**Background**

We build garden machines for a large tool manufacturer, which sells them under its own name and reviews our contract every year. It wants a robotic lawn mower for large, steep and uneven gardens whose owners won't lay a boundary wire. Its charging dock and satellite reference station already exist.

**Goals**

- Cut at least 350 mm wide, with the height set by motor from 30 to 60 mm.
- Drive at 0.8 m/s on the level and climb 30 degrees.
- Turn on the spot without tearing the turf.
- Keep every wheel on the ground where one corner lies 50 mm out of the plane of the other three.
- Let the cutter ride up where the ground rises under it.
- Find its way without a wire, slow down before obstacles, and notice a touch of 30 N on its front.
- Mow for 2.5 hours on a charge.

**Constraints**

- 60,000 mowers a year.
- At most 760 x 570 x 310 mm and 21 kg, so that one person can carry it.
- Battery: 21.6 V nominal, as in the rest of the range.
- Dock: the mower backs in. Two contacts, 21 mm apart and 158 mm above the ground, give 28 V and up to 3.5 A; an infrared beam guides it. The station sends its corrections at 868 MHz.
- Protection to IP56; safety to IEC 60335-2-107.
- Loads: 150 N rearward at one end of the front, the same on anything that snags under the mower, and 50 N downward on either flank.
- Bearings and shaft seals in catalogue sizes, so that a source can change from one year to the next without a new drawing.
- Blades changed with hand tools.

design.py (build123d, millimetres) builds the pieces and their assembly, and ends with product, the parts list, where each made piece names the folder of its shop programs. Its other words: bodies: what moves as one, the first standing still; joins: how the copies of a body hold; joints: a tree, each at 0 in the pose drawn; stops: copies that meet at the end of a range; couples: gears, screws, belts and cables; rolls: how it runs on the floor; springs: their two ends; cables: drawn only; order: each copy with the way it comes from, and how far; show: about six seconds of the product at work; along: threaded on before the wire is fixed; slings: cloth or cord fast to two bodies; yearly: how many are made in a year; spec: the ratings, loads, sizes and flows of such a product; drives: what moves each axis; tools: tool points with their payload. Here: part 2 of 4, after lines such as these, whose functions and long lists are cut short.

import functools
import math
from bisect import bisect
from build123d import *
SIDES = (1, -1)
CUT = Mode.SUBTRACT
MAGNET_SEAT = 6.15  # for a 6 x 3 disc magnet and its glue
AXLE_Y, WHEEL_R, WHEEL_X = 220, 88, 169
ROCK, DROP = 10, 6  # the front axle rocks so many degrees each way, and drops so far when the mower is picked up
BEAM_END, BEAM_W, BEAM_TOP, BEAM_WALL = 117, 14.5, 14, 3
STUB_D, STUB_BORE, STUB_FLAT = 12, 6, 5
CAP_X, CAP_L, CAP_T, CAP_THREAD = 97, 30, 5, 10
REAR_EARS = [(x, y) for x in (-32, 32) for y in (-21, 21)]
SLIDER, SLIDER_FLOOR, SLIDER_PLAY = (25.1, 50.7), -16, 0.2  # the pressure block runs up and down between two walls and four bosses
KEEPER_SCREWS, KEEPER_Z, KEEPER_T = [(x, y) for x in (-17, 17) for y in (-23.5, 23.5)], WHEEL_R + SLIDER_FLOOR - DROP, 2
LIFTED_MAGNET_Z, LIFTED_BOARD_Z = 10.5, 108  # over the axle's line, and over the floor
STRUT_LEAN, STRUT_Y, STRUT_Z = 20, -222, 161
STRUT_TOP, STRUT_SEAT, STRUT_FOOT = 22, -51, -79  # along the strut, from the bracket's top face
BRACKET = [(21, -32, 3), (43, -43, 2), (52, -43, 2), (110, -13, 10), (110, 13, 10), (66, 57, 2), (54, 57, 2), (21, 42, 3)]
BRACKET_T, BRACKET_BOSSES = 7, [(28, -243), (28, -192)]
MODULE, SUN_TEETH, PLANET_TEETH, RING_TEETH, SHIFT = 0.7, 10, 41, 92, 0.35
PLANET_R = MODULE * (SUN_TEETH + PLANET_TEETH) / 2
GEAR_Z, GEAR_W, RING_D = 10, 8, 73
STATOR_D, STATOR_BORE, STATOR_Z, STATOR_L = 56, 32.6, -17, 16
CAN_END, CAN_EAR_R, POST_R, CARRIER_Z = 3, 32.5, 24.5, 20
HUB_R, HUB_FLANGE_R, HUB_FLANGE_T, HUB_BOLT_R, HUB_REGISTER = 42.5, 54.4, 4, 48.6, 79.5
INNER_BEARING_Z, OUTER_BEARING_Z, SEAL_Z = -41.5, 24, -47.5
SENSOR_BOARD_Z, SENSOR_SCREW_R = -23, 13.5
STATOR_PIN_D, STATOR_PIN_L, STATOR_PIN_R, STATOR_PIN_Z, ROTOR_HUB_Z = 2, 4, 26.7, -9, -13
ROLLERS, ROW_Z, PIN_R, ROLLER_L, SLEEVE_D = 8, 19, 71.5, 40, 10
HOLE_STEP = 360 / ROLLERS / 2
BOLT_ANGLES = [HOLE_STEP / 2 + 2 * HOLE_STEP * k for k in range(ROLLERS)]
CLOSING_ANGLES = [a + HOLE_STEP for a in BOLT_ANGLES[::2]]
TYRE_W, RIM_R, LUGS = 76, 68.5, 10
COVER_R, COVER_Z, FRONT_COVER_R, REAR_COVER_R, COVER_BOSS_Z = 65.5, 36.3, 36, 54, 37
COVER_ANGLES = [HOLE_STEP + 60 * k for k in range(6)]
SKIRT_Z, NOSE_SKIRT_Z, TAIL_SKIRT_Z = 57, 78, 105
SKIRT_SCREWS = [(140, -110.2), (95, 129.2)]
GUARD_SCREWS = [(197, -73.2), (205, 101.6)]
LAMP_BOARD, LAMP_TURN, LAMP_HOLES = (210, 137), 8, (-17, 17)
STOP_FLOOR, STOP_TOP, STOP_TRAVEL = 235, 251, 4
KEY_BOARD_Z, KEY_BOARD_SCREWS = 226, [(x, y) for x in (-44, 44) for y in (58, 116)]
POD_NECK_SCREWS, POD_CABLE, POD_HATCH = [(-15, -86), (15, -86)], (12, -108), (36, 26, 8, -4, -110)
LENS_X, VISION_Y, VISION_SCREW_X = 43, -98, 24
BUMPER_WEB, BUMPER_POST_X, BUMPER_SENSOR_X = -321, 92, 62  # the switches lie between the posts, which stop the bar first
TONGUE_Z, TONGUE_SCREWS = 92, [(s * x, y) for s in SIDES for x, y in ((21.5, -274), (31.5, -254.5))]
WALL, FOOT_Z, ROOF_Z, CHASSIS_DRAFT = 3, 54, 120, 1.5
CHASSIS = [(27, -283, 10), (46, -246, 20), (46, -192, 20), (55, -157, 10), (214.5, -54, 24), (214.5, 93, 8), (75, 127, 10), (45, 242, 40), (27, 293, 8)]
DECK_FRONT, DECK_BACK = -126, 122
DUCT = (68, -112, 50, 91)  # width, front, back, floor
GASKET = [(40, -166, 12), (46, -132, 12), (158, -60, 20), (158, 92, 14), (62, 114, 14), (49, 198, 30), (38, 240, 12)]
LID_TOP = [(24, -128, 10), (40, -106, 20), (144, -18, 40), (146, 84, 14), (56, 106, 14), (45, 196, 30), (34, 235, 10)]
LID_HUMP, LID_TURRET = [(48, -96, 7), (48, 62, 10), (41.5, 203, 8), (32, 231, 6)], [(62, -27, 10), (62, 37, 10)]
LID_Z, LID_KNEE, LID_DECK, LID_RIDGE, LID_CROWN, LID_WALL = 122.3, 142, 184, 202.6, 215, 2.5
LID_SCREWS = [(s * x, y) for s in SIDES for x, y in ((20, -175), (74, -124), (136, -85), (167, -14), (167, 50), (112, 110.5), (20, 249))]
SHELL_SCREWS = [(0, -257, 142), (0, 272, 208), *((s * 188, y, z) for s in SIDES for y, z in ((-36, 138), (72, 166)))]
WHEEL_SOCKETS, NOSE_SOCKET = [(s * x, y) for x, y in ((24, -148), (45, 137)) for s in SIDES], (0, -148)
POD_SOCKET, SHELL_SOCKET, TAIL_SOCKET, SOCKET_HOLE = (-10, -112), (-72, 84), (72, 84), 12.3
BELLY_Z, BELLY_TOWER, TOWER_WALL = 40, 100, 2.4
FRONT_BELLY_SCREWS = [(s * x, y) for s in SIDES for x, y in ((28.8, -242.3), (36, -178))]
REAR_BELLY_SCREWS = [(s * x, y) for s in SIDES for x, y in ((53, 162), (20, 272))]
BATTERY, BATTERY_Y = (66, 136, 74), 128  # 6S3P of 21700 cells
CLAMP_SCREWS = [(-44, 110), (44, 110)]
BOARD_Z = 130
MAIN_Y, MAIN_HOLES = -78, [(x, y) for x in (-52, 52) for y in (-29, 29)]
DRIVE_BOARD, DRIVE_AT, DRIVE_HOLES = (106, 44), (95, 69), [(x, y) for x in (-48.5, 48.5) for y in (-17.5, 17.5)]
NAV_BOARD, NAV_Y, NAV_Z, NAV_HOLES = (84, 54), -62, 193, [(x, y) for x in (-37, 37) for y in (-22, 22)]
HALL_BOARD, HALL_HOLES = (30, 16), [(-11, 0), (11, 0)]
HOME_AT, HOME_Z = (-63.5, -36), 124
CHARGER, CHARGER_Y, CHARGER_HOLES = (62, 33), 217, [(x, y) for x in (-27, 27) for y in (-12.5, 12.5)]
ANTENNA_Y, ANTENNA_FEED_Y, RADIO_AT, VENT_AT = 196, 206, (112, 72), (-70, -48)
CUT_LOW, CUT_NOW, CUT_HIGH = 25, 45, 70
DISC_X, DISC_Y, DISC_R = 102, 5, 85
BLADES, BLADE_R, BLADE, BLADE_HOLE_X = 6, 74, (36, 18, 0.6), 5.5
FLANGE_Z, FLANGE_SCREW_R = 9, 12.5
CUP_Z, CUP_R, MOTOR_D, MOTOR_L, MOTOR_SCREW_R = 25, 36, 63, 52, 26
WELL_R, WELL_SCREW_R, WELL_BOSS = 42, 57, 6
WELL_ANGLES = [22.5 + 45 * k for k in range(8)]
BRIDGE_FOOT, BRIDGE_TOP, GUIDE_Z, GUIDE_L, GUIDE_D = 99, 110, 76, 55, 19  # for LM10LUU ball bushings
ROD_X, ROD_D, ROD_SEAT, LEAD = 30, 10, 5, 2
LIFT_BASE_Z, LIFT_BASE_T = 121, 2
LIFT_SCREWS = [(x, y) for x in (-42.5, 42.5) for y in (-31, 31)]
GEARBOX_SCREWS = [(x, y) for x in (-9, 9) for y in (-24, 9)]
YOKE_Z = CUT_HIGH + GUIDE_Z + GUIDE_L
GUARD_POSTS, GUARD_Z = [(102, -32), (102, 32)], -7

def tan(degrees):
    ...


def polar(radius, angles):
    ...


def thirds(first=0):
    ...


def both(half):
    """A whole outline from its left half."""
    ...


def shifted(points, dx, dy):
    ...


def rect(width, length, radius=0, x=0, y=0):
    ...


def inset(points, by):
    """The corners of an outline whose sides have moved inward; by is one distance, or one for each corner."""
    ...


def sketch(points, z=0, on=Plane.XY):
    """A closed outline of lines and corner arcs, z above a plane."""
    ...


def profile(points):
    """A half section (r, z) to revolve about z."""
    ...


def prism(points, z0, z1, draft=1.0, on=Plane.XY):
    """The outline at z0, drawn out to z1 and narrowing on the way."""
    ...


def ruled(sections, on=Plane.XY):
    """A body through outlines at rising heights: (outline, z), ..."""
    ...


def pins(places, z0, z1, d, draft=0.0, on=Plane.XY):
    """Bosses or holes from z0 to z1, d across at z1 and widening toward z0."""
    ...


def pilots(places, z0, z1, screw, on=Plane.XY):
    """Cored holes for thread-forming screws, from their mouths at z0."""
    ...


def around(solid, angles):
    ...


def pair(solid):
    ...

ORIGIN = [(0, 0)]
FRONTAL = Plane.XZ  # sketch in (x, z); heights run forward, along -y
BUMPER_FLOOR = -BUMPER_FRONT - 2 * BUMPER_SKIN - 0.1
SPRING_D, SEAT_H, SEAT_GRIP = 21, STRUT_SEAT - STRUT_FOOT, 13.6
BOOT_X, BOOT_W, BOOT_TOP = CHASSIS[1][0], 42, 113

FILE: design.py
def make_spring_bracket():
    post, t = [(CAP_X, 0)], BRACKET_T
    spots = [(x, (y - STRUT_Y) / math.cos(math.radians(STRUT_LEAN))) for x, y in BRACKET_BOSSES]
    with BuildPart() as bracket:
        add(prism(BRACKET, -t, 0, 2))
        add(prism(inset(BRACKET, 2.8), -t, -4, 5).cut(*pins(post, -3, -t, 35.4, 3)), mode=CUT)
        add(prism([(56, -38, 2), (84, -23, 2), (84, 33, 2), (65, 51, 2)], 0, -1, 15), mode=CUT)
        add(pins(shifted(spots, 0, -2), -3, -t, 12.6, 3))
        add(prism([(60, -24, 2), (75, -15, 3), (76, 24, 3), (67, 36, 2)], -t, 1, 3), mode=CUT)
        revolve(profile([(0, -13), (15.5, -13), (17.5, -t), (17, 0), (15.2, STRUT_TOP + 3.5, 3), (0, STRUT_TOP + 3.5)]).moved(Pos(CAP_X, 0)), Axis((CAP_X, 0, 0), (0, 0, 1)))
        knob = prism(rect(13, 24, 4, CAP_X), STRUT_TOP + 2, STRUT_TOP + 19, 7)
        add(knob.fillet(1.8, knob.faces().sort_by(Axis.Z)[-1].edges()))
        add([*pins(post, -13, STRUT_TOP, SPRING_D + 2, 2.5), *pins(post, -13, -11, SPRING_D + 4.6, 25), prism(rect(8, 13, 2.5, CAP_X), STRUT_TOP, STRUT_TOP + 16, 5)], mode=CUT)
        for x, v in spots:  # level seats for the upright screws
            level = Plane((x, v - 4.3 * tan(STRUT_LEAN), -4.3), z_dir=(0, tan(STRUT_LEAN), 1))
            add([pins([(x, v - 2)], -t, 0, 8.8, 3)[0].split(level, Keep.BOTTOM), *pins([(x, v - 0.8)], -t, 0, 5.5, 3)], mode=CUT)
    return bracket.part


def make_spring_bracket_right():
    with BuildPart() as bracket:
        add(make_spring_bracket())
        mirror(about=Plane.YZ, mode=Mode.REPLACE)
    return bracket.part


# ---------------------------------------------------------------- hub motor

def gear(teeth, shift, backlash, addendum=1.0, dedendum=1.25):
    """An involute outline of 20 degrees, with a tooth on +x."""
    pitch, angle = MODULE * teeth / 2, math.radians(20)
    base, tip, root = pitch * math.cos(angle), pitch + MODULE * (addendum + shift), pitch - MODULE * (dedendum - shift)
    def half(r):
        pressure = math.acos(min(base / r, 1))
        return (MODULE * (math.pi / 2 + 2 * shift * math.tan(angle)) - backlash) / (2 * pitch) + math.tan(angle) - angle - math.tan(pressure) + pressure
    def at(r, a):
        return Vector(r * math.cos(a), r * math.sin(a))
    start, edges = max(base, root), []
    for k in range(teeth):
        middle, step = 2 * math.pi * k / teeth, 2 * math.pi / teeth
        for hand in SIDES:
            edges.append(Edge.make_three_point_arc(*(at(r, middle + hand * half(r)) for r in (start, start + 0.4 * (tip - start), tip))))
            if root < base:
                edges.append(Edge.make_line(at(root, middle + hand * half(root)), at(base, middle + hand * half(root))))
        edges.append(Edge.make_line(at(tip, middle - half(tip)), at(tip, middle + half(tip))))
        edges.append(Edge.make_line(at(root, middle + half(root)), at(root, middle + step - half(root))))
    return Face(Wire(edges))


PLANET_ANGLES, POST_ANGLES, EAR_ANGLES = thirds(), thirds(60), thirds(30)
SENSOR_SCREWS = polar(SENSOR_SCREW_R, (90, 270))
STUB_START, CAN_FACE, STUB_END = CAP_X - CAP_L / 2 - 6 - WHEEL_X, -25, -23.6
CAN_BORE, PLATE_TOP, CAP_TOP, LEAD_IN, PRESS, END_FLOAT = 12.5, CAN_END + 3.5, CARRIER_Z + 3, 0.4, 0.008, 0.3
CAN_EARS, POSTS, PLANET_PINS = polar(CAN_EAR_R, EAR_ANGLES), polar(POST_R, POST_ANGLES), polar(PLANET_R, PLANET_ANGLES)
EAR_THREAD, POST_THREAD, COVER_THREAD, PIN_HOLES = 7.5, 8, 8, (4.97, 5.02)
# Turned seats: radius, mouth, floor
STATOR_SEAT, ROTOR_SEAT, RING_SEAT = (STATOR_D / 2 + 0.03, CAN_END, STATOR_Z), (8 - PRESS, -5.5, 5), (RING_D / 2, GEAR_Z - 1, GEAR_Z + GEAR_W + 1)
INNER_SEAT, OUTER_SEAT = (14 - PRESS, INNER_BEARING_Z + 9, INNER_BEARING_Z), (14 - PRESS, OUTER_BEARING_Z, OUTER_BEARING_Z + 8)
SEAL_SEAT, REGISTER = (11, SEAL_Z + 5.4, SEAL_Z), (HUB_REGISTER / 2, 0, -3)
PLATE_SPIGOT, COVER_SPIGOT, JOURNAL = (STATOR_SEAT[0] - 0.02, 1, CAN_END), (HUB_REGISTER / 2 - 0.03, -2.5, 0), (6, OUTER_BEARING_Z + 8, OUTER_BEARING_Z - END_FLOAT)
O_RING_GROOVE = [(43.4, 0), (43.3, -1.15), (41.2, -1.15), (41.1, 0)]


def seat(radius, mouth, floor, hand=1):
    """A bore (or, with hand -1, a spigot) from its lead-in to its floor."""
    return [(radius + hand * LEAD_IN, mouth), (radius, mouth + math.copysign(LEAD_IN, floor - mouth)), (radius, floor)]


STUB_SEAT, STUB_COLLAR, STUB_MOUTH = CAN_BORE / 2 + 0.025, 7.25, 4
STUB_SIDE = [(STUB_D / 2 - 0.6, STUB_START), (STUB_D / 2, STUB_START + 0.6), (STUB_D / 2, CAN_FACE - 8.4), (STUB_SEAT, CAN_FACE - 7.4), (STUB_SEAT, CAN_FACE), (STUB_COLLAR, CAN_FACE), (STUB_COLLAR, STUB_END)]


def make_stub_axle():
    """A hollow axle with a flat for the clamp. It is pressed into the can from inside, on a knurled seat, until its collar stops it."""
    bore = STUB_BORE / 2
    with BuildPart() as stub:
        revolve(profile([(bore, STUB_START), *STUB_SIDE, (STUB_MOUTH, STUB_END), (bore, STUB_END - STUB_MOUTH + bore)]), Axis.Z)
        with Locations((STUB_FLAT + 2, 0, CAP_X - WHEEL_X)):
            Box(4, STUB_D, CAP_L + 0.4, mode=CUT)
    return stub.part


def stator_pin_hole():
    return pins([(0, STATOR_PIN_Z)], STATOR_PIN_R, STATOR_PIN_R + STATOR_PIN_L + 1, STATOR_PIN_D - 0.02, on=Plane.YZ)


def can_blank():
    hole, back = CAN_BORE / 2, INNER_BEARING_Z + 8
    with BuildPart() as can:
        revolve(profile([(hole, back), (8.4, back), (8.5, -31), (29.8, -31, 3), (31, CAN_END), *seat(*STATOR_SEAT), (26.7, STATOR_Z),
                         (26.1, -28, 1.5), (9.8, -28), (9.5, CAN_FACE), (hole, CAN_FACE)]), Axis.Z)
        add(pins(CAN_EARS, CAN_END, -6.5, 6.4, 1.5) + pins(SENSOR_SCREWS, -28, SENSOR_BOARD_Z, 5.2, 4))
    return can.part


def make_motor_can():
    """A pin through its wall enters the stator's keyway, and sets the teeth to the Hall sensors."""
    with BuildPart() as can:
        add(can_blank())
        add(pins(CAN_EARS, CAN_END, CAN_END - EAR_THREAD, 3) + pins(SENSOR_SCREWS, SENSOR_BOARD_Z, SENSOR_BOARD_Z - 6, 1.7) + stator_pin_hole(), mode=CUT)
    return can.part


def make_gear_plate():
    _, mouth, floor = ROTOR_SEAT
    with BuildPart() as plate:
        revolve(profile([(6.6, floor), (6.5, PLATE_TOP), (30.95, PLATE_TOP), (31, CAN_END), *seat(*PLATE_SPIGOT, -1)[::-1], (26.1, 1), (25.9, CAN_END),
                         (10.8, CAN_END), (10.4, mouth), *seat(*ROTOR_SEAT)]), Axis.Z)
        add(pins(CAN_EARS, CAN_END, PLATE_TOP, 6.7, 3) + pins(PLANET_PINS, PLATE_TOP, GEAR_Z - 0.2, 9, 3) + pins(POSTS, PLATE_TOP, CARRIER_Z, 5.9, 1.5))
        add(pins(CAN_EARS, CAN_END, PLATE_TOP, 3.4) + pins(PLANET_PINS, CAN_END, GEAR_Z, PIN_HOLES[0]) + pins(POSTS, CARRIER_Z, CARRIER_Z - POST_THREAD, 3), mode=CUT)
    return plate.part


def make_carrier_cap():
    _, end, shoulder = JOURNAL
    with BuildPart() as cap:
        revolve(profile([(3.4, CARRIER_Z), (29, CARRIER_Z), (28.95, CAP_TOP), (8.4, CAP_TOP), (8.3, shoulder), *seat(*JOURNAL, -1)[::-1], (0, end), (0, end - 2.5), (2.9, end - 2.5)]), Axis.Z)
        add(pins(PLANET_PINS, CARRIER_Z, GEAR_Z + GEAR_W + 0.2, 9, 4))
        add(pins(PLANET_PINS, GEAR_Z, CAP_TOP, PIN_HOLES[1]) + pins(POSTS, CARRIER_Z, CAP_TOP, 3.4), mode=CUT)
    return cap.part


PINION_R, SUN_BACKLASH = MODULE * (SUN_TEETH / 2 + 1 + SHIFT), 0.04
PINION = [(0, ROTOR_HUB_Z), (2.2, ROTOR_HUB_Z), (2.5, ROTOR_HUB_Z + 0.4), (2.5, 5), (2.9, 5), (PINION_R, 7.5), (PINION_R, GEAR_Z + GEAR_W + 1), (0, GEAR_Z + GEAR_W + 1)]


def make_pinion_shaft():
    with BuildPart() as teeth:
        extrude(gear(SUN_TEETH, SHIFT, SUN_BACKLASH, addendum=1.1), 20, both=True)
    with BuildPart() as shaft:
        revolve(profile(PINION), Axis.Z)
        add(teeth.part, mode=Mode.INTERSECT)
    return shaft.part


def make_planet():
    with BuildPart() as planet:
        extrude(gear(PLANET_TEETH, -SHIFT, 0.08), GEAR_W, dir=(0, 0, 1))
        for z, way in ((0, 1), (GEAR_W, -1)):
            revolve(profile([(4.8, z), (11, z), (10.8, z + 2.6 * way), (5, z + 2.6 * way)]), Axis.Z, mode=CUT)
        add(pins(ORIGIN, 0, GEAR_W, 5.15), mode=CUT)
    return planet.part


def ring_teeth():
    return gear(RING_TEETH, -SHIFT, -0.05, addendum=1.25, dedendum=1.0)


RING_W, RING_BORE = GEAR_W + 1.5, MODULE * (RING_TEETH - 2 - 2 * SHIFT)
RING_RIM = [(RING_D / 2 - 0.4, 0), (RING_D / 2 + 0.03, 0.43), (RING_D / 2 + 0.03, RING_W - 0.43), (RING_D / 2 - 0.4, RING_W)]


def make_ring_gear():
    """Its rim is knurled, so that it holds in the warm aluminium cover."""
    with BuildPart() as ring:
        revolve(profile([(RING_BORE / 2, 0), *RING_RIM, (RING_BORE / 2, RING_W)]), Axis.Z)
        extrude(ring_teeth(), RING_W, dir=(0, 0, 1), mode=CUT)
    return ring.part


def make_hub_shell():
    t = HUB_FLANGE_T
    with BuildPart() as shell:
        revolve(profile([(7.5, -49), (14.6, -49, 1), (15, -45), (17.3, -44), (17.7, -35.5), (41.4, -35.5, 4), (HUB_R, -t), (HUB_FLANGE_R - 0.2, -t), (HUB_FLANGE_R, 0),
                         *O_RING_GROOVE, *seat(*REGISTER), (39.1, REGISTER[2]), (38, INNER_SEAT[1], 2), *seat(*INNER_SEAT), (12, INNER_BEARING_Z), (11.9, SEAL_SEAT[1]),
                         *seat(*SEAL_SEAT), (7.6, SEAL_Z)]), Axis.Z)
        rib = prism(rect(24, 2.6, 0, 28), -35, -44, 3).intersect(prism([(16, -35), (39, -35), (16, -43.5)], -3, 3, 0, Plane.XZ)).solid()
        add(around(rib, range(0, 360, 30)))
        add(pins(polar(HUB_BOLT_R, BOLT_ANGLES), 0, -t, 4.5) + pins(polar(HUB_BOLT_R, CLOSING_ANGLES), 0, -t, 4), mode=CUT)
    return shell.part


def make_hub_cover():
    t, (_, mouth, floor) = HUB_FLANGE_T, OUTER_SEAT
    with BuildPart() as cover:
        revolve(profile([(0, 36), (17.2, 36, 2), (17.6, 29), (36.9, 29, 2), (37.3, 23), (41.2, 21), (HUB_R, t), (HUB_FLANGE_R - 0.2, t), (HUB_FLANGE_R, 0),
                         *seat(*COVER_SPIGOT, -1)[::-1], (37.8, COVER_SPIGOT[1]), (37.2, RING_SEAT[1]), *seat(*RING_SEAT), (34.2, RING_SEAT[2]),
                         (33.8, 26, 1.5), (17.6, 26), (17.4, mouth), *seat(*OUTER_SEAT), (12, floor), (11.8, floor + 1), (0, floor + 1)]), Axis.Z)
        add([boss.cut(*pins(ORIGIN, 15, 27, 69)) for boss in pins(polar(FRONT_COVER_R, COVER_ANGLES), 21, COVER_BOSS_Z, 6.4, 2)])
        add(pins(polar(HUB_BOLT_R, BOLT_ANGLES + CLOSING_ANGLES), 0, t, 4.5) + pins(polar(FRONT_COVER_R, COVER_ANGLES), COVER_BOSS_Z, COVER_BOSS_Z - COVER_THREAD, 3), mode=CUT)
    return cover.part


# ---------------------------------------------------------------- wheels

CARRIER_FLOOR = 3


def along_pin(d, length, angle):
    return Solid.make_cylinder(d / 2, length, Plane((PIN_R, -length / 2, 0), z_dir=(0, 1, 0))).moved(Rot(0, 0, angle))


def pin_grooves():
    return [along_pin(4, 55.6, 360 / ROLLERS * k) for k in range(ROLLERS)]


def make_omni_carrier():
    """Half of a roller row: a channel ring with eight elbows, in which the roller pins lie."""
    inner, high, step = HUB_R + 0.3, ROW_Z - HUB_FLANGE_T, 360 / ROLLERS
    def flank(u):
        return (u, (u * math.sin(math.radians(HOLE_STEP)) - ROLLER_L / 2 - 0.8) / math.cos(math.radians(HOLE_STEP)))
    kite = [(53, 2.2), flank(59.6), flank(82), (86, 0)]
    kite += [(u, -v) for u, v in kite[-2::-1]]
    with BuildPart() as lug:
        add([along_pin(13, 70, s * HOLE_STEP).split(Plane(origin=(0, 0, 0), z_dir=(0, s, 0))) for s in SIDES])
        add(prism(rect(23, 30, 0, 63.5), 0, 2.8, 0))
        add(prism(kite, 0, 8, 0.7), mode=Mode.INTERSECT)
        add(prism(rect(24, 3.2, 0, 65), 0, high, 1).intersect(prism([(53, 0), (76, 0), (76, 5), (53, high - 1)], -3, 3, 0, Plane.XZ)).solid())
    with BuildPart() as carrier:
        revolve(profile([(inner, 0), (HUB_FLANGE_R, 0), (HUB_FLANGE_R - 0.15, high), (HUB_BOLT_R + 4, high), (HUB_BOLT_R + 3.6, CARRIER_FLOOR),
                         (HUB_BOLT_R - 3.6, CARRIER_FLOOR), (HUB_BOLT_R - 4, high), (inner + 0.15, high)]), Axis.Z)
        add(around(lug.part.solid(), [HOLE_STEP + step * k for k in range(ROLLERS)]))
        add(pin_grooves() + pins(polar(HUB_BOLT_R, [HOLE_STEP * (k + 0.5) for k in range(2 * ROLLERS)]), 0, CARRIER_FLOOR, 4.4), mode=CUT)
    return carrier.part


def sleeve_outline():
    r, end = SLEEVE_D / 2, ROLLER_L / 2 + 0.5
    half = [(r - 0.2, end), (r, 3), (r + 1, 3), (r + 1.05, 0)]
    return half + [(x, -z) for x, z in half[-2::-1]]


def make_roller_sleeve():
    end = ROLLER_L / 2 + 0.5
    with BuildPart() as sleeve:
        revolve(profile([*sleeve_outline(), (2.28, -end), (2.08, 0), (2.28, end)]), Axis.Z)
    return sleeve.part


def make_roller():
    def crown(z):
        return math.sqrt(WHEEL_R ** 2 - z ** 2) - PIN_R
    half, end = [(crown(0), 0)], ROLLER_L / 2
    for z in (2.8, 8.4, 14):
        half += [(crown(z - 1.1), z - 1.1), (crown(z) - 1.7, z - 0.7), (crown(z) - 1.7, z + 0.7), (crown(z + 1.1), z + 1.1)]
    half += [(crown(end - 1.6), end - 1.6), (crown(end) - 1.6, end), (0, end)]
    with BuildPart() as roller:
        revolve(profile(half[1:] + [(x, -z) for x, z in half[:0:-1]]), Axis.Z)
        revolve(profile([*sleeve_outline(), (0, -end - 0.5), (0, end + 0.5)]), Axis.Z, mode=CUT)
    return roller.part


RIM_FLOOR, RIM_END = HUB_FLANGE_T + 3, 36


def make_rim_half():
    t, bosses = HUB_FLANGE_T, polar(REAR_COVER_R, COVER_ANGLES)
    with BuildPart() as rim:
        revolve(profile([(HUB_R + 0.3, t), (RIM_R, t, 1.5), (RIM_R + 0.6, RIM_END - 2.5), (RIM_R + 3.4, RIM_END - 2.5), (RIM_R + 3.5, RIM_END), (RIM_R - 2, RIM_END),
                         (RIM_R - 2.7, RIM_FLOOR, 1.5), (HUB_R + 0.4, RIM_FLOOR)]), Axis.Z)
        add(pins(bosses, RIM_FLOOR, COVER_Z, 6.4, 0.7) + around(prism(rect(11.5, 2, 0, REAR_COVER_R + 8), RIM_FLOOR, RIM_END - 5, 0.6), COVER_ANGLES))
        add(pilots(bosses, COVER_Z, COVER_Z - 12, 2.9) + pins(bosses, t, COVER_Z - 12, 3.4, 0.7) + pins(polar(HUB_BOLT_R, BOLT_ANGLES[::2]), t, RIM_FLOOR, 4.5) + pins(polar(HUB_BOLT_R, CLOSING_ANGLES), t, RIM_FLOOR, 8.4), mode=CUT)
        add(pins(polar(HUB_BOLT_R, [a - HOLE_STEP for a in BOLT_ANGLES[::2]]), t, t + 1, 5, 5), mode=CUT)  # for the closing screws' tips
    return rim.part


def make_tyre():
    side, rib, period = TYRE_W / 2, HUB_FLANGE_T + 0.3, 360 / LUGS
    def mirrored(half):
        return profile(half + [(p[0], -p[1], *p[2:]) for p in half[::-1]])
    with BuildPart() as tread:
        for s in SIDES:
            first = period / 2 * (s < 0)
            add(around(prism(rect(12, 7, 0, WHEEL_R - 5), 0, s * side, 1), [first + period * k for k in range(LUGS)]))
            add(around(prism(rect(8, 3.4, 0, WHEEL_R - 7.4), 0, s * side, 0.5), [first + period * (k + j / 5) for k in range(LUGS) for j in range(1, 5)]))
        revolve(mirrored([(75, side), (80, side), (WHEEL_R, side - 12)]), Axis.Z, mode=Mode.INTERSECT)
    with BuildPart() as tyre:
        revolve(mirrored([(57, rib), (RIM_R - 1.4, rib), (RIM_R - 0.8, RIM_END - 2.5), (RIM_R + 3.6, RIM_END - 2.5), (RIM_R + 3.8, side), (81, side, 6), (82, 10)]), Axis.Z)
        add(tread.part)
    return tyre.part


COVER_T, COVER_LIP = 2.2, 42


def wheel_cover(screw_r, screw):
    face = [(0, 44), (27, 43.6), (31, 42.4), (43, 41.4), (46, COVER_Z + COVER_T), (57.5, COVER_Z + COVER_T), (60.3, COVER_LIP)]
    back = [(COVER_R - 2, COVER_LIP), (COVER_R - 2.1, COVER_LIP - 2), (61.5, COVER_LIP - 2), (58.6, COVER_Z), (45, COVER_Z), (42, 39.3), (30.6, 40.2), (26.6, 41.4), (0, 41.8)]
    places = polar(screw_r, COVER_ANGLES)
    with BuildPart() as cover:
        revolve(profile(face + back), Axis.Z)
        if screw_r == FRONT_COVER_R:
            add(pins(places, 41, COVER_BOSS_Z, 10, 2))
            add(pins(places, 43, COVER_BOSS_Z + 2, 6.8, 3), mode=CUT)
        add(pins(places, 35, 40, screw + 0.4), mode=CUT)
    return cover.part


def make_front_wheel_cover():
    return wheel_cover(FRONT_COVER_R, 3)


def make_rear_wheel_cover():
    return wheel_cover(REAR_COVER_R, 2.9)


def make_trim_ring():
    with BuildPart() as ring:
        revolve(profile([(60.6, COVER_LIP), (COVER_R - 1.9, COVER_LIP), (COVER_R - 1.8, COVER_LIP - 2.5), (COVER_R, COVER_LIP - 2.5), (COVER_R - 0.1, COVER_LIP + 2.2, 1.5), (60.7, COVER_LIP + 2.2, 1)]), Axis.Z)
    return ring.part


# ---------------------------------------------------------------- chassis and sealed box

UNDER_ROOF = ROOF_Z - WALL
DISCS, ROD_FEET = ([(s * x, DISC_Y) for s in SIDES] for x in (DISC_X, ROD_X))
GUIDE_WALL = 3.6
GUIDE_WALL_Y = SLIDER[1] / 2 + SLIDER_PLAY - (UNDER_ROOF - WHEEL_R - SLIDER_FLOOR) * tan(0.5) + GUIDE_WALL / 2
STOP_RIB_X = 37
ROCK_STOP_Z = WHEEL_R + BEAM_TOP / math.cos(math.radians(ROCK)) + STOP_RIB_X * tan(ROCK)


def well_screws():
    return [(s * (DISC_X + x), DISC_Y + y) for s in SIDES for x, y in polar(WELL_SCREW_R, WELL_ANGLES)]


def board_screws():
    return shifted(MAIN_HOLES, 0, MAIN_Y) + [(s * DRIVE_AT[0] + x, DRIVE_AT[1] + y) for s in SIDES for x, y in DRIVE_HOLES]


def duct(wall):
    """The trough between the discs, with a bay for each guide of the deck."""
    width, front, back, floor = DUCT
    bays = pins(ROD_FEET, ROOF_Z + 0.1, floor - wall, GUIDE_D + 8.2 + 2 * wall, 2)
    return prism(inset(rect(width, back - front, 6, y=(front + back) / 2), -wall), ROOF_Z + 0.1, floor - wall, 3).fuse(*bays)


def tower(x, y, foot, top, wall):
    """A hollow column, up which a screw goes."""
    return pins([(x, y)], foot, top - wall, 13.6 - 2 * wall, 1)[0]


def chassis_openings(lift=0.0):
    """The ways for the front axle's boots, the rear axle and the bumper's tongue."""
    return [prism(rect(130, BOOT_W + 2, y=-AXLE_Y), 53, BOOT_TOP + lift, 1), prism(rect(130, 32, y=AXLE_Y), 53, WHEEL_R + BEAM_TOP + 0.6 + lift, 1), prism(rect(40, 16, y=-285), 53, TONGUE_Z + 11 + lift, 1)]


def make_chassis():
    plan, keeper, lifted = both(CHASSIS), shifted(KEEPER_SCREWS, 0, -AXLE_Y), shifted(HALL_HOLES, 0, -AXLE_Y)
    rear_ears, belly = shifted(REAR_EARS, 0, AXLE_Y), FRONT_BELLY_SCREWS + REAR_BELLY_SCREWS
    lift_screws, home, charger = shifted(LIFT_SCREWS, 0, DISC_Y), shifted([at[::-1] for at in HALL_HOLES], *HOME_AT), shifted(CHARGER_HOLES, 0, CHARGER_Y)
    with BuildPart() as chassis:
        add(prism(plan, FOOT_Z, ROOF_Z, CHASSIS_DRAFT))
        add(prism(both([(52, -175), (226.5, -61.5, 36), (226, 103, 7), (70, 141.5)]), FOOT_Z, SKIRT_Z, 2))
        add([prism(inset(plan, WALL), FOOT_Z, UNDER_ROOF, CHASSIS_DRAFT), *chassis_openings()], mode=CUT)
        # under the roof: cross walls, the cable duct, and the seats of axles, covers and bellows
        core = prism(inset(plan, 1), FOOT_Z, ROOF_Z - 1, CHASSIS_DRAFT)
        add([prism(rect(300, 3.6, y=y), UNDER_ROOF, FOOT_Z, 0.5).intersect(core).solid() for y in (DECK_FRONT, DECK_BACK)])
        add(duct(WALL).split(Plane.XY.offset(ROOF_Z - 1), Keep.BOTTOM))
        add([prism(rect(36, GUIDE_WALL, y=s * GUIDE_WALL_Y - AXLE_Y), UNDER_ROOF, KEEPER_Z, 0.5) for s in SIDES] + pins(keeper, UNDER_ROOF, KEEPER_Z, 8.4, 0.5))
        add(pins(lifted, UNDER_ROOF, LIFTED_BOARD_Z, 5, 1))
        add(pair(prism(rect(3, 53, 0, STOP_RIB_X - 1.4, -AXLE_Y), UNDER_ROOF, ROCK_STOP_Z, 0.7)))
        ribs = [(rect(300, 2.8, y=y), BELLY_TOWER + 2) for y in (-AXLE_Y - GUIDE_WALL_Y, -AXLE_Y + GUIDE_WALL_Y, *sorted({y for _, y in rear_ears}))]
        ribs += [(rect(8, 3, 0, x + math.copysign(6, x), y), TONGUE_Z + 1) for x, y in TONGUE_SCREWS]
        add([prism(outline, UNDER_ROOF, z, 0.7).intersect(core).solid() for outline, z in ribs])
        for s, foot in ((-1, TONGUE_Z - 1), (1, KEEPER_Z + 2)):  # gussets take the wheels' torque, and a knock on the bumper, past the axle's notch
            x, y = 10.5, s * GUIDE_WALL_Y - AXLE_Y
            gusset = prism([(y, UNDER_ROOF), (y + s * 20, UNDER_ROOF), (y, foot)], x - 3, x + 3, 0, Plane.YZ)
            add(pair(gusset.intersect(prism(rect(2.6, 60, 0, x, y), UNDER_ROOF, KEEPER_Z, 0.5)).solid()))
        add(pins(rear_ears, UNDER_ROOF, WHEEL_R - 1, 8.4, 0.5) + pins(TONGUE_SCREWS, UNDER_ROOF, TONGUE_Z, 8.4, 0.5) + pins(belly, UNDER_ROOF, BELLY_TOWER, 7.6, 1))
        add(pins(LID_SCREWS + CLAMP_SCREWS, UNDER_ROOF, ROOF_Z - 11, 7.2, 1) + pins(lift_screws, UNDER_ROOF, ROOF_Z - 13.4, 7.2, 1) + pins(well_screws(), UNDER_ROOF, UNDER_ROOF - WELL_BOSS, 6.2, 1))
        add(pins(board_screws(), UNDER_ROOF, ROOF_Z - 6, 6, 2))
        # on the roof: the gasket's groove, bosses, the battery's ribs, and towers for the shell
        for step in (-3.6, 1.8):
            add(prism(inset(both(GASKET), step), ROOF_Z, LID_Z, 1).cut(prism(inset(both(GASKET), step + 1.8), ROOF_Z, LID_Z, -1)))
        add(pins(LID_SCREWS + CLAMP_SCREWS, ROOF_Z, LID_Z, 7.6, 2) + pins(board_screws(), ROOF_Z, BOARD_Z, 6, 1) + pins(lift_screws, ROOF_Z, LIFT_BASE_Z, 7.6, 1))
        add(pins(home, ROOF_Z, HOME_Z, 4.8, 2) + pins(charger, ROOF_Z, BOARD_Z, 5, 1))
        width, length, _ = BATTERY
        add([prism(rect(2, 24, 0, s * (width / 2 + 1.3), BATTERY_Y + y), ROOF_Z, ROOF_Z + 8, 1) for s in SIDES for y in (-50, 44)])
        add([prism(rect(14, 2, 0, 0, BATTERY_Y + s * (length / 2 + 1.3)), ROOF_Z, ROOF_Z + 8, 1) for s in SIDES])
        add([tower(x, y, ROOF_Z, z, 0) for x, y, z in SHELL_SCREWS])
        funnel = turned([(4.15, 0), (6.8, 0), (6.75, 2.5), (5.4, 2.5)])  # it leads a boss of the shell on to its tower
        add([funnel.moved(Pos(*at)) for at in SHELL_SCREWS])
        add([tower(x, y, UNDER_ROOF - 0.1, z, TOWER_WALL) for x, y, z in SHELL_SCREWS] + [duct(0)], mode=CUT)
        add(pins(ROD_FEET, DUCT[3], DUCT[3] + 8, ROD_D + 5.6, 1))
        holes = pins(DISCS, UNDER_ROOF, ROOF_Z, 2 * WELL_R, 2) + pins([*WHEEL_SOCKETS, NOSE_SOCKET], UNDER_ROOF, ROOF_Z, SOCKET_HOLE) + pins(both(SKIRT_SCREWS + GUARD_SCREWS), FOOT_Z, SKIRT_Z, 3.9)
        holes += [pins([(x, y)], z, z - 3, 4.6)[0] for x, y, z in SHELL_SCREWS]
        holes += pins(ROD_FEET, DUCT[3], DUCT[3] + 8, ROD_D - 0.04) + pins(ROD_FEET, DUCT[3] + 8, DUCT[3] + 7, ROD_D - 0.04, 25)
        holes += pilots(keeper, KEEPER_Z, KEEPER_Z + 18, 4.2) + pins(keeper, ROOF_Z, KEEPER_Z + 20.4, 3.8, 0.5) + pilots(lifted, LIFTED_BOARD_Z, UNDER_ROOF, 2.2)
        holes += pilots(rear_ears, WHEEL_R - 1, UNDER_ROOF, 4.2) + pilots(TONGUE_SCREWS, TONGUE_Z, UNDER_ROOF, 4.2)
        holes += pilots(belly, BELLY_TOWER, UNDER_ROOF, 3.5) + pilots(LID_SCREWS + CLAMP_SCREWS, LID_Z, ROOF_Z - 8.8, 3.5) + pilots(well_screws(), UNDER_ROOF - WELL_BOSS, ROOF_Z - 1.4, 2.9)
        holes += pilots(board_screws(), BOARD_Z, ROOF_Z - 4, 2.9) + pilots(lift_screws, LIFT_BASE_Z, ROOF_Z - 11.2, 3.5) + pilots(home, HOME_Z, HOME_Z - 5.6, 2.2)
        add(holes + pilots(charger, BOARD_Z, BOARD_Z - 7, 2.2), mode=CUT)
    return chassis.part


def make_lid_gasket():
    with BuildPart() as gasket:
        extrude(sketch(inset(both(GASKET), -1.1), ROOF_Z), 3, dir=(0, 0, 1))
        extrude(sketch(inset(both(GASKET), 1.1), ROOF_Z), 3, dir=(0, 0, 1), mode=CUT)
    return gasket.part


def lid_form(wall):
    foot, top, hump, turret = (inset(both(points), wall - LID_WALL / 2) for points in (GASKET, LID_TOP, LID_HUMP, LID_TURRET))
    low = ruled([(foot, LID_Z - wall), (inset(foot, 0.4), LID_KNEE - wall / 3), (inset(top, wall / 6), LID_DECK - wall)])
    return low.fuse(prism(hump, LID_DECK - 8, LID_RIDGE - wall, 3), prism(turret, LID_DECK - 8, LID_CROWN - wall, 3))


def nav_screws():
    return shifted(NAV_HOLES, 0, NAV_Y)


def make_inner_lid():
    with BuildPart() as lid:
        add(lid_form(0))
        add(prism(inset(both(GASKET), -4.4), LID_Z, LID_Z + WALL, 2))
        add(pins(LID_SCREWS, LID_Z, LID_Z + WALL, 11, 2))
        add(lid_form(LID_WALL), mode=CUT)
        add(pins(nav_screws(), LID_RIDGE - 1, NAV_Z - 3, 6, 1))
        add(pilots(nav_screws(), NAV_Z - 3, LID_RIDGE - 2.2, 2.9) + pins(LID_SCREWS, LID_Z, LID_Z + WALL, 3.9), mode=CUT)
        add(pins([POD_SOCKET, SHELL_SOCKET, TAIL_SOCKET], LID_DECK - LID_WALL, LID_DECK + 1, SOCKET_HOLE) + pins([(0, ANTENNA_FEED_Y)], LID_RIDGE - LID_WALL, LID_RIDGE, 4), mode=CUT)
        add(pins([VENT_AT], LID_DECK - WALL, LID_DECK + 1, 16), mode=CUT)  # the box breathes here as the bellows move
    return lid.part


FRONT_BELLY = [*CHASSIS[:3], (66, -136, 10), (58, DECK_FRONT + 1.5, 8)]
REAR_BELLY = [(66, DECK_BACK - 1.5, 8), (73, 134, 10), *CHASSIS[-2:]]


def belly_form(plan, wall):
    rim = inset(both(plan), wall)
    return ruled([(inset(rim, 5), BELLY_Z + wall), (inset(rim, 0.2), FOOT_Z - 4 + wall / 3), (rim, FOOT_Z)])


def belly_cover(plan, screws, ribs):
    with BuildPart() as cover:
        add(belly_form(plan, 0))
        add(belly_form(plan, 2.6), mode=CUT)
        add([tower(x, y, BELLY_Z + 2, BELLY_TOWER, 1) .fuse(*pins([(x, y)], BELLY_TOWER - 1, BELLY_TOWER, 11.6, 1)) for x, y in screws])
        add([prism(rect(7, length, 3, x, 205), BELLY_Z, BELLY_Z - 1.2, 20) for x, length in ribs] + [prism(rect(2, 90, 0, 0, math.copysign(205, plan[0][1])), BELLY_Z + 2, BELLY_Z + 8, 1)])
        add([tower(x, y, BELLY_Z, BELLY_TOWER, 3) for x, y in screws] + pins(screws, BELLY_TOWER - 3, BELLY_TOWER, 3.9), mode=CUT)
    return cover.part


def make_front_belly_cover():
    return belly_cover(FRONT_BELLY, FRONT_BELLY_SCREWS, [])


BELLY_SLOTS, BELLY_SLOT_TURN, SOUND_HOLES = [(45.5, 191, 3, 24), (38.5, 215, 7, 3)], 14.5, shifted(ORIGIN + polar(6, range(30, 360, 60)), 0, 274)


def make_rear_belly_cover():
    with BuildPart() as cover:
        add(belly_cover(REAR_BELLY, REAR_BELLY_SCREWS, [(-28, 80), (-11, 120), (11, 120), (28, 80)]))
        for x, y, width, length in BELLY_SLOTS:
            add(pair(prism(rect(width, length, 1.2), BELLY_Z, BELLY_Z + WALL, 2).moved(Pos(x, y) * Rot(0, 0, BELLY_SLOT_TURN))), mode=CUT)
        add(pins(SOUND_HOLES, BELLY_Z, BELLY_Z + WALL, 2.6, 2), mode=CUT)
    return cover.part


BATTERY_TOP, CLAMP_FOOT = ROOF_Z + 2 + BATTERY[2], 4


def under_clamp():
    return prism(rect(BATTERY[0] + 2.4, 22, 0, y=CLAMP_SCREWS[0][1]), LID_Z, BATTERY_TOP, 0.6)


def make_battery_clamp():
    y, half = CLAMP_SCREWS[0][1], BATTERY[0] / 2 + 0.4
    with BuildPart() as clamp:
        add(prism(rect(2 * half + 7, 20, 0, y=y), LID_Z, BATTERY_TOP + 2.6, 0.6))
        add(prism(rect(2 * CLAMP_SCREWS[1][0] + 10, 19, 3, y=y), LID_Z, LID_Z + CLAMP_FOOT, 1))
        add(under_clamp(), mode=CUT)
        add(pins(CLAMP_SCREWS, LID_Z, LID_Z + CLAMP_FOOT, 3.9), mode=CUT)
    return clamp.part


BATTERY_PAD, PAD_T = rect(BATTERY[0] - 4, BATTERY[1] - 4, 4), 3


def make_battery_pad():
    with BuildPart() as pad:
        extrude(sketch(BATTERY_PAD), PAD_T, dir=(0, 0, 1))
    return pad.part


# ---------------------------------------------------------------- lift and cutting deck

CUPS, RODS, NUT_SCREWS = [(s * DISC_X, 0) for s in SIDES], [(s * ROD_X, 0) for s in SIDES], [(s * 10.5, 0) for s in SIDES]
MOTOR_ANGLES, CARRIER_ANGLES, HOME_TAB = thirds(60), thirds(), (HOME_AT[0] - 1.5, HOME_AT[1] - DISC_Y)

MOTOR_Z, BRIDGE_Z, HOME_MAGNET_Z, NUT_Z, LIFTER_Z = CUP_Z + WALL, BRIDGE_TOP - WALL, HOME_Z + 6 - CUT_LOW, BRIDGE_TOP, LIFT_BASE_Z + LIFT_BASE_T - CUT_LOW
BRIDGE, BRIDGE_CREST, FIN_H = [(46, -16.2), (82, -26), (82, 26), (46, 16.2)], 16, 6.5
MOTOR_GROOVE = [(29.2, MOTOR_Z), (29.3, MOTOR_Z - 1.15), (31.2, MOTOR_Z - 1.15), (31.3, MOTOR_Z)]


def cup_screws(angles):
    return [(s * (DISC_X + x), s * y) for s in SIDES for x, y in polar(MOTOR_SCREW_R, angles)]


def lead_notches():
    return [prism(rect(12, 10, 0, x, CUP_R), BRIDGE_TOP, MOTOR_Z + MOTOR_L + 4, 3) for x, _ in CUPS]


def guide_bush():
    outer, bore = GUIDE_D / 2 - 0.01, ROD_D / 2 + 0.02  # a press would pinch its balls, so it is bonded with retaining compound
    return turned([(bore, 0), (outer - 0.5, 0), (outer, 0.5), (outer, GUIDE_L - 0.5), (outer - 0.5, GUIDE_L), (bore, GUIDE_L)])


def lifter_notch():
    return prism(rect(11.4, 40), BRIDGE_FOOT, BRIDGE_Z, 3)


def carriage_casting():
    """Two motor cups on a ribbed bridge. The cups carry the motors' heat to fins in the discs' wind."""
    plan = [*BRIDGE, *((-x, -y) for x, y in BRIDGE)]
    crest = both([(58, BRIDGE_TOP), (ROD_X, BRIDGE_TOP + BRIDGE_CREST)])
    with BuildPart() as carriage:
        add(prism(plan, BRIDGE_TOP, BRIDGE_FOOT, 1.5))
        add([prism(inset(plan, 3), BRIDGE_FOOT, BRIDGE_Z, 3).intersect(prism(rect(138, 60), BRIDGE_FOOT, BRIDGE_Z, 3)).solid(), lifter_notch()], mode=CUT)
        add([prism(rect(118, 3.4, y=s * 12), BRIDGE_TOP, BRIDGE_TOP + BRIDGE_CREST, 1.5).intersect(prism(crest, -20, 20, 0, FRONTAL)).solid() for s in SIDES])
        add(pair(prism(rect(21, 23, 0, ROD_X), BRIDGE_TOP, BRIDGE_TOP + BRIDGE_CREST, 1.5).intersect(prism(crest, -20, 20, 0, FRONTAL)).solid()) + pair(prism(rect(18, 29, 0, ROD_X), BRIDGE_TOP, BRIDGE_FOOT, 1.5)))
        for end in (GUIDE_Z, GUIDE_Z + GUIDE_L):
            add(pins(RODS, BRIDGE_TOP, end, GUIDE_D + 8 - 2 * abs(end - BRIDGE_TOP) * tan(1.2), 1.2))
        add(pins(CUPS, BRIDGE_TOP, CUP_Z, 2 * CUP_R - 2 * (BRIDGE_TOP - CUP_Z) * tan(1), 1))
        add(pair(prism(rect(9, 30, 2, DISC_X + CUP_R - 3.5), BRIDGE_TOP, BRIDGE_Z, 1)))
        add([prism(rect(9, 27, 0, HOME_TAB[0], HOME_TAB[1] + 13.5), BRIDGE_TOP, BRIDGE_Z, 2), *pins([HOME_TAB], BRIDGE_TOP, HOME_MAGNET_Z, 10, 2)])
        fins = around(prism(rect(13, 2.2, 0, 22.5), CUP_Z, CUP_Z - FIN_H, 3), [a + b for a in range(0, 360, 60) for b in (21, 39)])
        add([fin.moved(Pos(*at)) for at in CUPS for fin in fins])
        add(pins(CUPS, BRIDGE_TOP + 1, MOTOR_Z, MOTOR_D + 1.2, 1) + pins(CUPS, CUP_Z, MOTOR_Z, 26, 4) + lead_notches(), mode=CUT)
        holes = pins(cup_screws(MOTOR_ANGLES + CARRIER_ANGLES), CUP_Z, MOTOR_Z, 4.4, 4) + pins([HOME_TAB], HOME_MAGNET_Z, HOME_MAGNET_Z + 3, MAGNET_SEAT, 4)
        add(holes + [turned(MOTOR_GROOVE).moved(Pos(*at)) for at in CUPS] + [prism(rect(30.6, 20, 6), BRIDGE_Z, BRIDGE_TOP, 4)], mode=CUT)
    return carriage.part


def make_lift_carriage():
    with BuildPart() as carriage:
        add(carriage_casting())
        add(pins(RODS, GUIDE_Z, GUIDE_Z + GUIDE_L, GUIDE_D), mode=CUT)
    return carriage.part


def make_lifter():
    """It rides on the nut, and its forks on the yoke's ribs. The carriage only rests on it, and so can ride up over a root."""
    with BuildPart() as lifter:
        add(prism(rect(9.2, 43), LIFTER_Z, BRIDGE_Z, 0.5))
        add([prism(rect(3.5, 5.4, y=s * 11.6), LIFTER_Z, BRIDGE_Z - 2.6, 0.5) for s in SIDES] + [prism(rect(3.6, 10, y=s * 21.6), LIFTER_Z, BRIDGE_Z + 1, -0.5) for s in SIDES], mode=CUT)
        add(pins(ORIGIN, LIFTER_Z, NUT_Z, 17.6, 0.5) + pins(NUT_SCREWS, LIFTER_Z, NUT_Z, 6.2, 0.5))
        add(pins(ORIGIN, LIFTER_Z, NUT_Z, 12.8, 0.5) + pilots(NUT_SCREWS, NUT_Z, LIFTER_Z + 1.5, 2.9), mode=CUT)
    return lifter.part


LIFT_BASE = rect(97, 73, 4)
LIFT_BASE_HOLES = [(0, 0, 14), *((*p, GUIDE_D + 9) for p in RODS), *((*p, 3.9) for p in LIFT_SCREWS), *((*p, 3.4) for p in GEARBOX_SCREWS)]


def make_lift_base():
    with BuildPart() as base:
        extrude(sketch(LIFT_BASE), LIFT_BASE_T, dir=(0, 0, 1))
        add([pins([(x, y)], 0, LIFT_BASE_T, d)[0] for x, y, d in LIFT_BASE_HOLES], mode=CUT)
    return base.part


YOKE_FOOT, YOKE_SPAN, YOKE_RIM = LIFT_BASE_Z + LIFT_BASE_T - YOKE_Z, 46.8, ROD_SEAT + 2.4


def under_yoke():
    return prism(rect(120, YOKE_SPAN), YOKE_FOOT, 0, 1)


def make_lift_yoke():
    """An arch over the bridge, screwed to the chassis, which holds the upper ends of rods and lead screw."""
    plan, wall = rect(2 * ROD_X + 28, YOKE_SPAN + 2 * WALL), YOKE_SPAN / 2 + WALL
    buttress = both([(wall + 9, YOKE_FOOT + 1), (wall - 1.5, -14)])
    with BuildPart() as yoke:
        add(prism(plan, YOKE_FOOT, YOKE_RIM, 1))
        add(prism(rect(96, 72, 4), YOKE_FOOT, YOKE_FOOT + WALL, 1))
        add([prism(rect(2.6, 80, 0, x), YOKE_FOOT, 0, 0.5).intersect(prism(buttress, -50, 50, 0, Plane.YZ)).solid() for x in (-35, -16, 16, 35)])
        add([under_yoke(), prism(inset(plan, 4), YOKE_RIM, WALL, 1), *pins(GEARBOX_SCREWS, YOKE_FOOT, YOKE_FOOT + 2.2, 6.6, 2)], mode=CUT)
        add([prism(rect(3.6, 7.6, y=s * 20.8), 0, YOKE_FOOT, 0.5) for s in SIDES])
        add(pins(ORIGIN, WALL, YOKE_RIM, 16.4, 1) + pins(RODS, WALL, YOKE_RIM, ROD_D + 5.4, 1))
        add(pins(ORIGIN, 0, 5, 10.96) + pins(ORIGIN, 5, YOKE_RIM, 8.6) + pins(LIFT_SCREWS, YOKE_FOOT, YOKE_FOOT + WALL, 3.9), mode=CUT)
        add(pins(RODS, 0, ROD_SEAT, ROD_D - 0.04) + pins(RODS, 0, 1, ROD_D - 0.04, 25), mode=CUT)
    return yoke.part


BELLOWS_TOP, BELLOWS_T, BELLOWS_FLANKS, BELLOWS_R = UNDER_ROOF - CUT_NOW, 1.2, 11, (CUP_R + 0.7, CUP_R + 8.5)
LIP_BEAD, FLANGE_BEAD = (32.4, 34.2), (49, 51)


def bellows_section():
    """Its outside from the lip up, and its inside from the flange down. Each end has a bead; the wall is 98 long, and spans 67 at the lowest cut."""
    low, under, top, skin = CUP_Z + 1, CUP_Z - BELLOWS_T, BELLOWS_TOP, 2.2
    zigzag = [(BELLOWS_R[k % 2], low + (top - low) * k / BELLOWS_FLANKS) for k in range(BELLOWS_FLANKS + 1)]
    (a, b), (c, d) = LIP_BEAD, FLANGE_BEAD
    outside = [(a - 1.4, under), (a, under), (a, under - 1.2), (b, under - 1.2), (b, under), (CUP_R + 1.4, under), *((r + skin, z) for r, z in zigzag[:-1]),
               (BELLOWS_R[1] - 0.6, top - 1.5), (c, top - 1.5), (c, top - 3), (d, top - 3)]
    return outside, [(d, top), *zigzag[::-1], (CUP_R, CUP_Z), (a - 1.4, CUP_Z)]


def make_bellows():
    outside, inside = bellows_section()
    with BuildPart() as bellows:
        revolve(profile(outside + inside), Axis.Z)
    return bellows.part


RING_FLOOR, RING_FOOT = -4.8, -WELL_BOSS - 2.5


def make_bellows_ring():
    """A ribbed ring on eight screws, whose groove squeezes the bellows' bead by a fifth against the chassis."""
    inner, outer = FLANGE_BEAD
    with BuildPart() as ring:
        revolve(profile([(inner - 1.8, RING_FLOOR), (outer - 0.2, RING_FLOOR), (outer - 0.1, RING_FOOT), (outer + 2.5, RING_FOOT), (outer + 2.35, -0.3), (outer + 0.7, -0.3),
                         (outer + 0.6, -2.4), (inner - 0.3, -2.4), (inner - 0.35, -1.3), (inner - 1.7, -1.3)]), Axis.Z)
        add(around(prism(rect(9.2, 8.4, 1.5, WELL_SCREW_R - 0.6), RING_FOOT, -WELL_BOSS, 2), WELL_ANGLES))
        add(pins(polar(WELL_SCREW_R, WELL_ANGLES), RING_FOOT, -WELL_BOSS, 3.2), mode=CUT)
    return ring.part


CARRIER_TOP = CUP_Z - 1


def make_guard_carrier():
    """It is open under the cup's fins; its collar keeps grass off the shaft, and its groove holds the bellows' lip."""
    tip, under, (inner, outer) = GUARD_POSTS[0][0] + 5, CARRIER_TOP - WALL, LIP_BEAD
    plan, screws = [(tip, -38, 5), (tip, 38, 5), (-52, 57, 50), (-52, -57, 50)], polar(MOTOR_SCREW_R, CARRIER_ANGLES)
    cheeks = prism([(-30, CARRIER_TOP), (tip - 6, CARRIER_TOP), (55, CARRIER_TOP + 8), (-5, CARRIER_TOP + 8)], -60, 60, 0, FRONTAL)
    with BuildPart() as carrier:
        add(prism(plan, CARRIER_TOP, CARRIER_TOP - 8, 1))
        add(prism(inset(plan, 2.6), CARRIER_TOP - 8, under, 1), mode=CUT)
        add(prism(plan, CARRIER_TOP, CARRIER_TOP + 9, 1).cut(prism(inset(plan, 2.6), CARRIER_TOP, CARRIER_TOP + 9, -1)).intersect(cheeks).solids())
        add(pins(ORIGIN, under, CARRIER_TOP - 8, 66, 1) + pins(GUARD_POSTS, under, GUARD_Z, 7.2, 0.7))
        add([prism(rect(86, 2.2, 0, tip - 44, s * y), under, under - 4.5, 1) for s in SIDES for y in (8, 21)])
        add(pins(ORIGIN, CARRIER_TOP - 8, CARRIER_TOP, 60.8, 1), mode=CUT)
        add(around(prism(rect(10.5, 9, 2, MOTOR_SCREW_R + 0.9), CARRIER_TOP, under, 1), CARRIER_ANGLES) + pins(screws, CARRIER_TOP, CUP_Z, 7.4, 3))
        groove = turned([(inner - 0.4, CARRIER_TOP), (inner - 0.3, CARRIER_TOP - 1.1), (outer + 0.4, CARRIER_TOP - 1.1), (outer + 0.5, CARRIER_TOP)])
        add([groove, *pins(screws, under, CUP_Z, 4.4), *pilots(GUARD_POSTS, GUARD_Z, under, 3.5)], mode=CUT)
    return carrier.part


GUARD_T, GUARD_W, GUARD_FLAT, GUARD_RAMP, GUARD_BEND, GUARD_X = 1.5, 27, 39, 10, 18, 93.5
GUARD_SLOT, GUARD_SLOTS = 4.5, [(-5, -29, -4), (-5, 4, 29), (4, -20, 20)]  # across, from, to


def make_blade_guard():
    t, r, a = GUARD_T, GUARD_T, math.radians(GUARD_BEND)
    def side(radius):
        tip = (GUARD_FLAT + radius * math.sin(a) + GUARD_RAMP * math.cos(a), r - radius * math.cos(a) + GUARD_RAMP * math.sin(a))
        return [tip, (GUARD_FLAT + radius * math.tan(a / 2), r - radius, radius)]
    low, high = side(r + t), side(r)
    section = low + [(-p[0], *p[1:]) for p in low[::-1] + high] + high[::-1]
    with BuildPart() as guard:
        extrude(sketch(section, on=Plane.YZ), GUARD_W / 2, both=True)
        add([prism(rect(GUARD_SLOT, end - start + GUARD_SLOT, GUARD_SLOT / 2, x, (start + end) / 2), -t, 0, 0) for x, start, end in GUARD_SLOTS], mode=CUT)
        add(pins(shifted(GUARD_POSTS, -GUARD_X, 0), -t, 0, 3.9), mode=CUT)
    return guard.part


SHAFT_FLAT, SHAFT_END, FLANGE, FLANGE_HUB, FLANGE_HOLES = 3.2, -1, (36, 6), (15, 13), polar(FLANGE_SCREW_R, thirds(60))


def shaft_section(play):
    return (Face(Wire.make_circle(4 + play)) - sketch(rect(4, 10, 0, SHAFT_FLAT + play + 2))).face()


def make_disc_flange():
    with BuildPart() as flange:
        add([pins(ORIGIN, 0, height, d)[0] for d, height in (FLANGE, FLANGE_HUB)])
        extrude(shaft_section(0.03), FLANGE_HUB[1], dir=(0, 0, 1), mode=CUT)
        add(pins(FLANGE_HOLES, 0, FLANGE[1], 4), mode=CUT)
    return flange.part


BLADE_ANGLES = [360 / BLADES * k for k in range(BLADES)]
BLADE_PLAY, BLADE_WASHER, DISC_RIM_Z = 0.4, 0.8, 1.4
BLADE_BOSS_Z = BLADE_PLAY / 2 + BLADE_WASHER


def make_blade_disc():
    under = [(7.5, 6), (18, 6), (22, 10.5), (47, 10.5, 10), (61, DISC_RIM_Z, 6), (DISC_R, DISC_RIM_Z)]
    over = [(DISC_R - 0.1, 6, 1), (DISC_R - 2.4, 6), (DISC_R - 2.5, 4.2), (61.8, 4.2, 4), (47.8, 13.3, 12), (20.7, 13.3), (18.3, FLANGE_Z + 1.4), (18.2, FLANGE_Z), (7.5, FLANGE_Z)]
    pivots = polar(BLADE_R, BLADE_ANGLES)
    with BuildPart() as disc:
        revolve(profile(under + over), Axis.Z)
        add(pins(pivots, DISC_RIM_Z, BLADE_BOSS_Z, 12, 20) + pins(pivots, 4, 10, 10, 2))
        add(pins(pivots, 0, 8, 5) + pins(FLANGE_HOLES, 6, FLANGE_Z, 4.4), mode=CUT)
    return disc.part


BLADE_BEVEL, BLADE_HOLE = 14, 5.2


def make_blade():
    length, width, t = BLADE
    land = width / 2 - t / tan(BLADE_BEVEL)
    with BuildPart() as blade:
        extrude(sketch([(width / 2, 0), (-width / 2, 0), (-land, -t), (land, -t)], on=Plane.YZ), length / 2, both=True)
        add(pins([(s * BLADE_HOLE_X, 0) for s in SIDES], 0, -t, BLADE_HOLE), mode=CUT)
    return blade.part


SHOULDER, BLADE_SOCKET = BLADE[2] + BLADE_PLAY, (2.5, 1.8)
BLADE_SCREW = [(0, 6), (1.6, 6), (2, 5.5), (2, 0), (2.48, 0), (2.48, -SHOULDER), (4.5, -SHOULDER), (4.5, -SHOULDER - 0.8), (3.4, -SHOULDER - 2.2), (2, -SHOULDER - 2.8), (0, -SHOULDER - 2.8)]


def make_blade_screw():
    with BuildPart() as screw:
        revolve(profile(BLADE_SCREW), Axis.Z)
        extrude(sketch(hexagon(BLADE_SOCKET[0]), BLADE_SCREW[-1][1]), BLADE_SOCKET[1], dir=(0, 0, 1), mode=CUT)
    return screw.part


# ---------------------------------------------------------------- bare boards

BOARD_T, SMALL_BOARD_T = 1.6, 1.2
KEY_BOARD = rect(100, 72, 4, y=87)
VISION_BOARD = both([(26, -12, 2), (51, -6, 2), (51, 5, 2), (26, 12, 2)])
MAIN_OUTLINE = both([(58, -34, 2), (70, -20, 2), (70, 34, 2)])
LAMP_OUTLINE, SENSOR_BOARD_R, SENSOR_BOARD_BORE = rect(9, 42, 1), 24, 8
MAIN_SOCKETS = {"battery": (15, 17), "keys": (-40, 28), "charge": (-21, 27), "lift": (-2, 28), "home": (-62, 22), "navigation": (0, 6),
                "left drive": (62, 6), "right drive": (-62, 6), "nose": (0, -28)}
DRIVE_SOCKETS = {"left wheel": (32, -15), "right wheel": (-32, -15), "blade": (0, -15), "supply": (0, 15)}
NAV_SOCKETS = {"main": (0, -10), "vision": (0, -21), "antenna": (-15, 22)}
RADIO_SOCKETS = [(-37, -11), (30, -3)]  # the correction radio's, and that on the computer module
KEY_SOCKETS = {"main": (-26, 55), "rain": (0, 55), "nose sonar": (26, 55), "left sonar": (46, 72), "right sonar": (-46, 72), "left lamp": (46, 102), "right lamp": (-46, 102)}
VISION_SOCKET, HALL_PADS = (POD_CABLE[0], -7), (0, -5.5)
CHARGER_SOCKETS = {"tail": (13, 10.5), "main": (-13, 10.5), "thermistor": (-19, -12)}


def bare_board(outline, holes, d, thickness=BOARD_T):
    with BuildPart() as board:
        extrude(sketch(outline), thickness, dir=(0, 0, 1))
        add(pins(holes, 0, thickness, d), mode=CUT)
    return board.part


def make_main_board():
    return bare_board(MAIN_OUTLINE, MAIN_HOLES, 3.2)


def make_drive_board():
    return bare_board(rect(*DRIVE_BOARD, 2), DRIVE_HOLES, 3.2)


def make_navigation_board():
    return bare_board(rect(*NAV_BOARD, 2), NAV_HOLES, 3.2)


def make_charging_board():
    return bare_board(rect(*CHARGER, 2), CHARGER_HOLES, 2.4)


def make_key_board():
    return bare_board(KEY_BOARD, KEY_BOARD_SCREWS, 3.2)


def make_vision_board():
    return bare_board(VISION_BOARD, [(s * VISION_SCREW_X, 0) for s in SIDES], 3.2)


def make_hall_board():
    return bare_board(rect(*HALL_BOARD, 1), HALL_HOLES, 2.4, SMALL_BOARD_T)


def make_lamp_board():
    return bare_board(LAMP_OUTLINE, [(0, y) for y in LAMP_HOLES], 2.4, SMALL_BOARD_T)


def make_hub_sensor_board():
    with BuildPart() as board:
        add(bare_board(rect(2 * SENSOR_BOARD_R, 2 * SENSOR_BOARD_R, SENSOR_BOARD_R), SENSOR_SCREWS, 2.4, SMALL_BOARD_T))
        add(pins(ORIGIN, 0, SMALL_BOARD_T, SENSOR_BOARD_BORE), mode=CUT)
    return board.part


# ---------------------------------------------------------------- springs and bought parts

def hexagon(flats):
    return polar(flats / math.sqrt(3), range(0, 360, 60))


def turned(points):
    with BuildPart() as part:
        revolve(profile(points), Axis.Z)
    return part.part


def tube(outer, inner, z0, z1):
    return turned([(inner / 2, z0), (outer / 2, z0), (outer / 2, z1), (inner / 2, z1)])


STRUT_SPRING = dict(outer=SPRING_D, wire=1.4, active_coils=10, free_length=98, fitted_length=STRUT_TOP - STRUT_SEAT)  # 13 N each: the nose's weight keeps the axle up
BUMPER_SPRING = dict(outer=15.5, wire=1.0, active_coils=9, free_length=68, fitted_length=BUMPER_FLOOR + BUMPER_WEB)
STOP_SPRING = dict(outer=11.5, wire=0.8, active_coils=4, free_length=20, fitted_length=STOP_TOP - 2.2 - STOP_FLOOR)


def coil(spring):
    return tube(spring["outer"], spring["outer"] - 2 * spring["wire"], 0, spring["fitted_length"])


def make_strut_spring():
    return coil(STRUT_SPRING)


def make_bumper_spring():
    return coil(BUMPER_SPRING)


def make_stop_spring():
    return coil(STOP_SPRING)
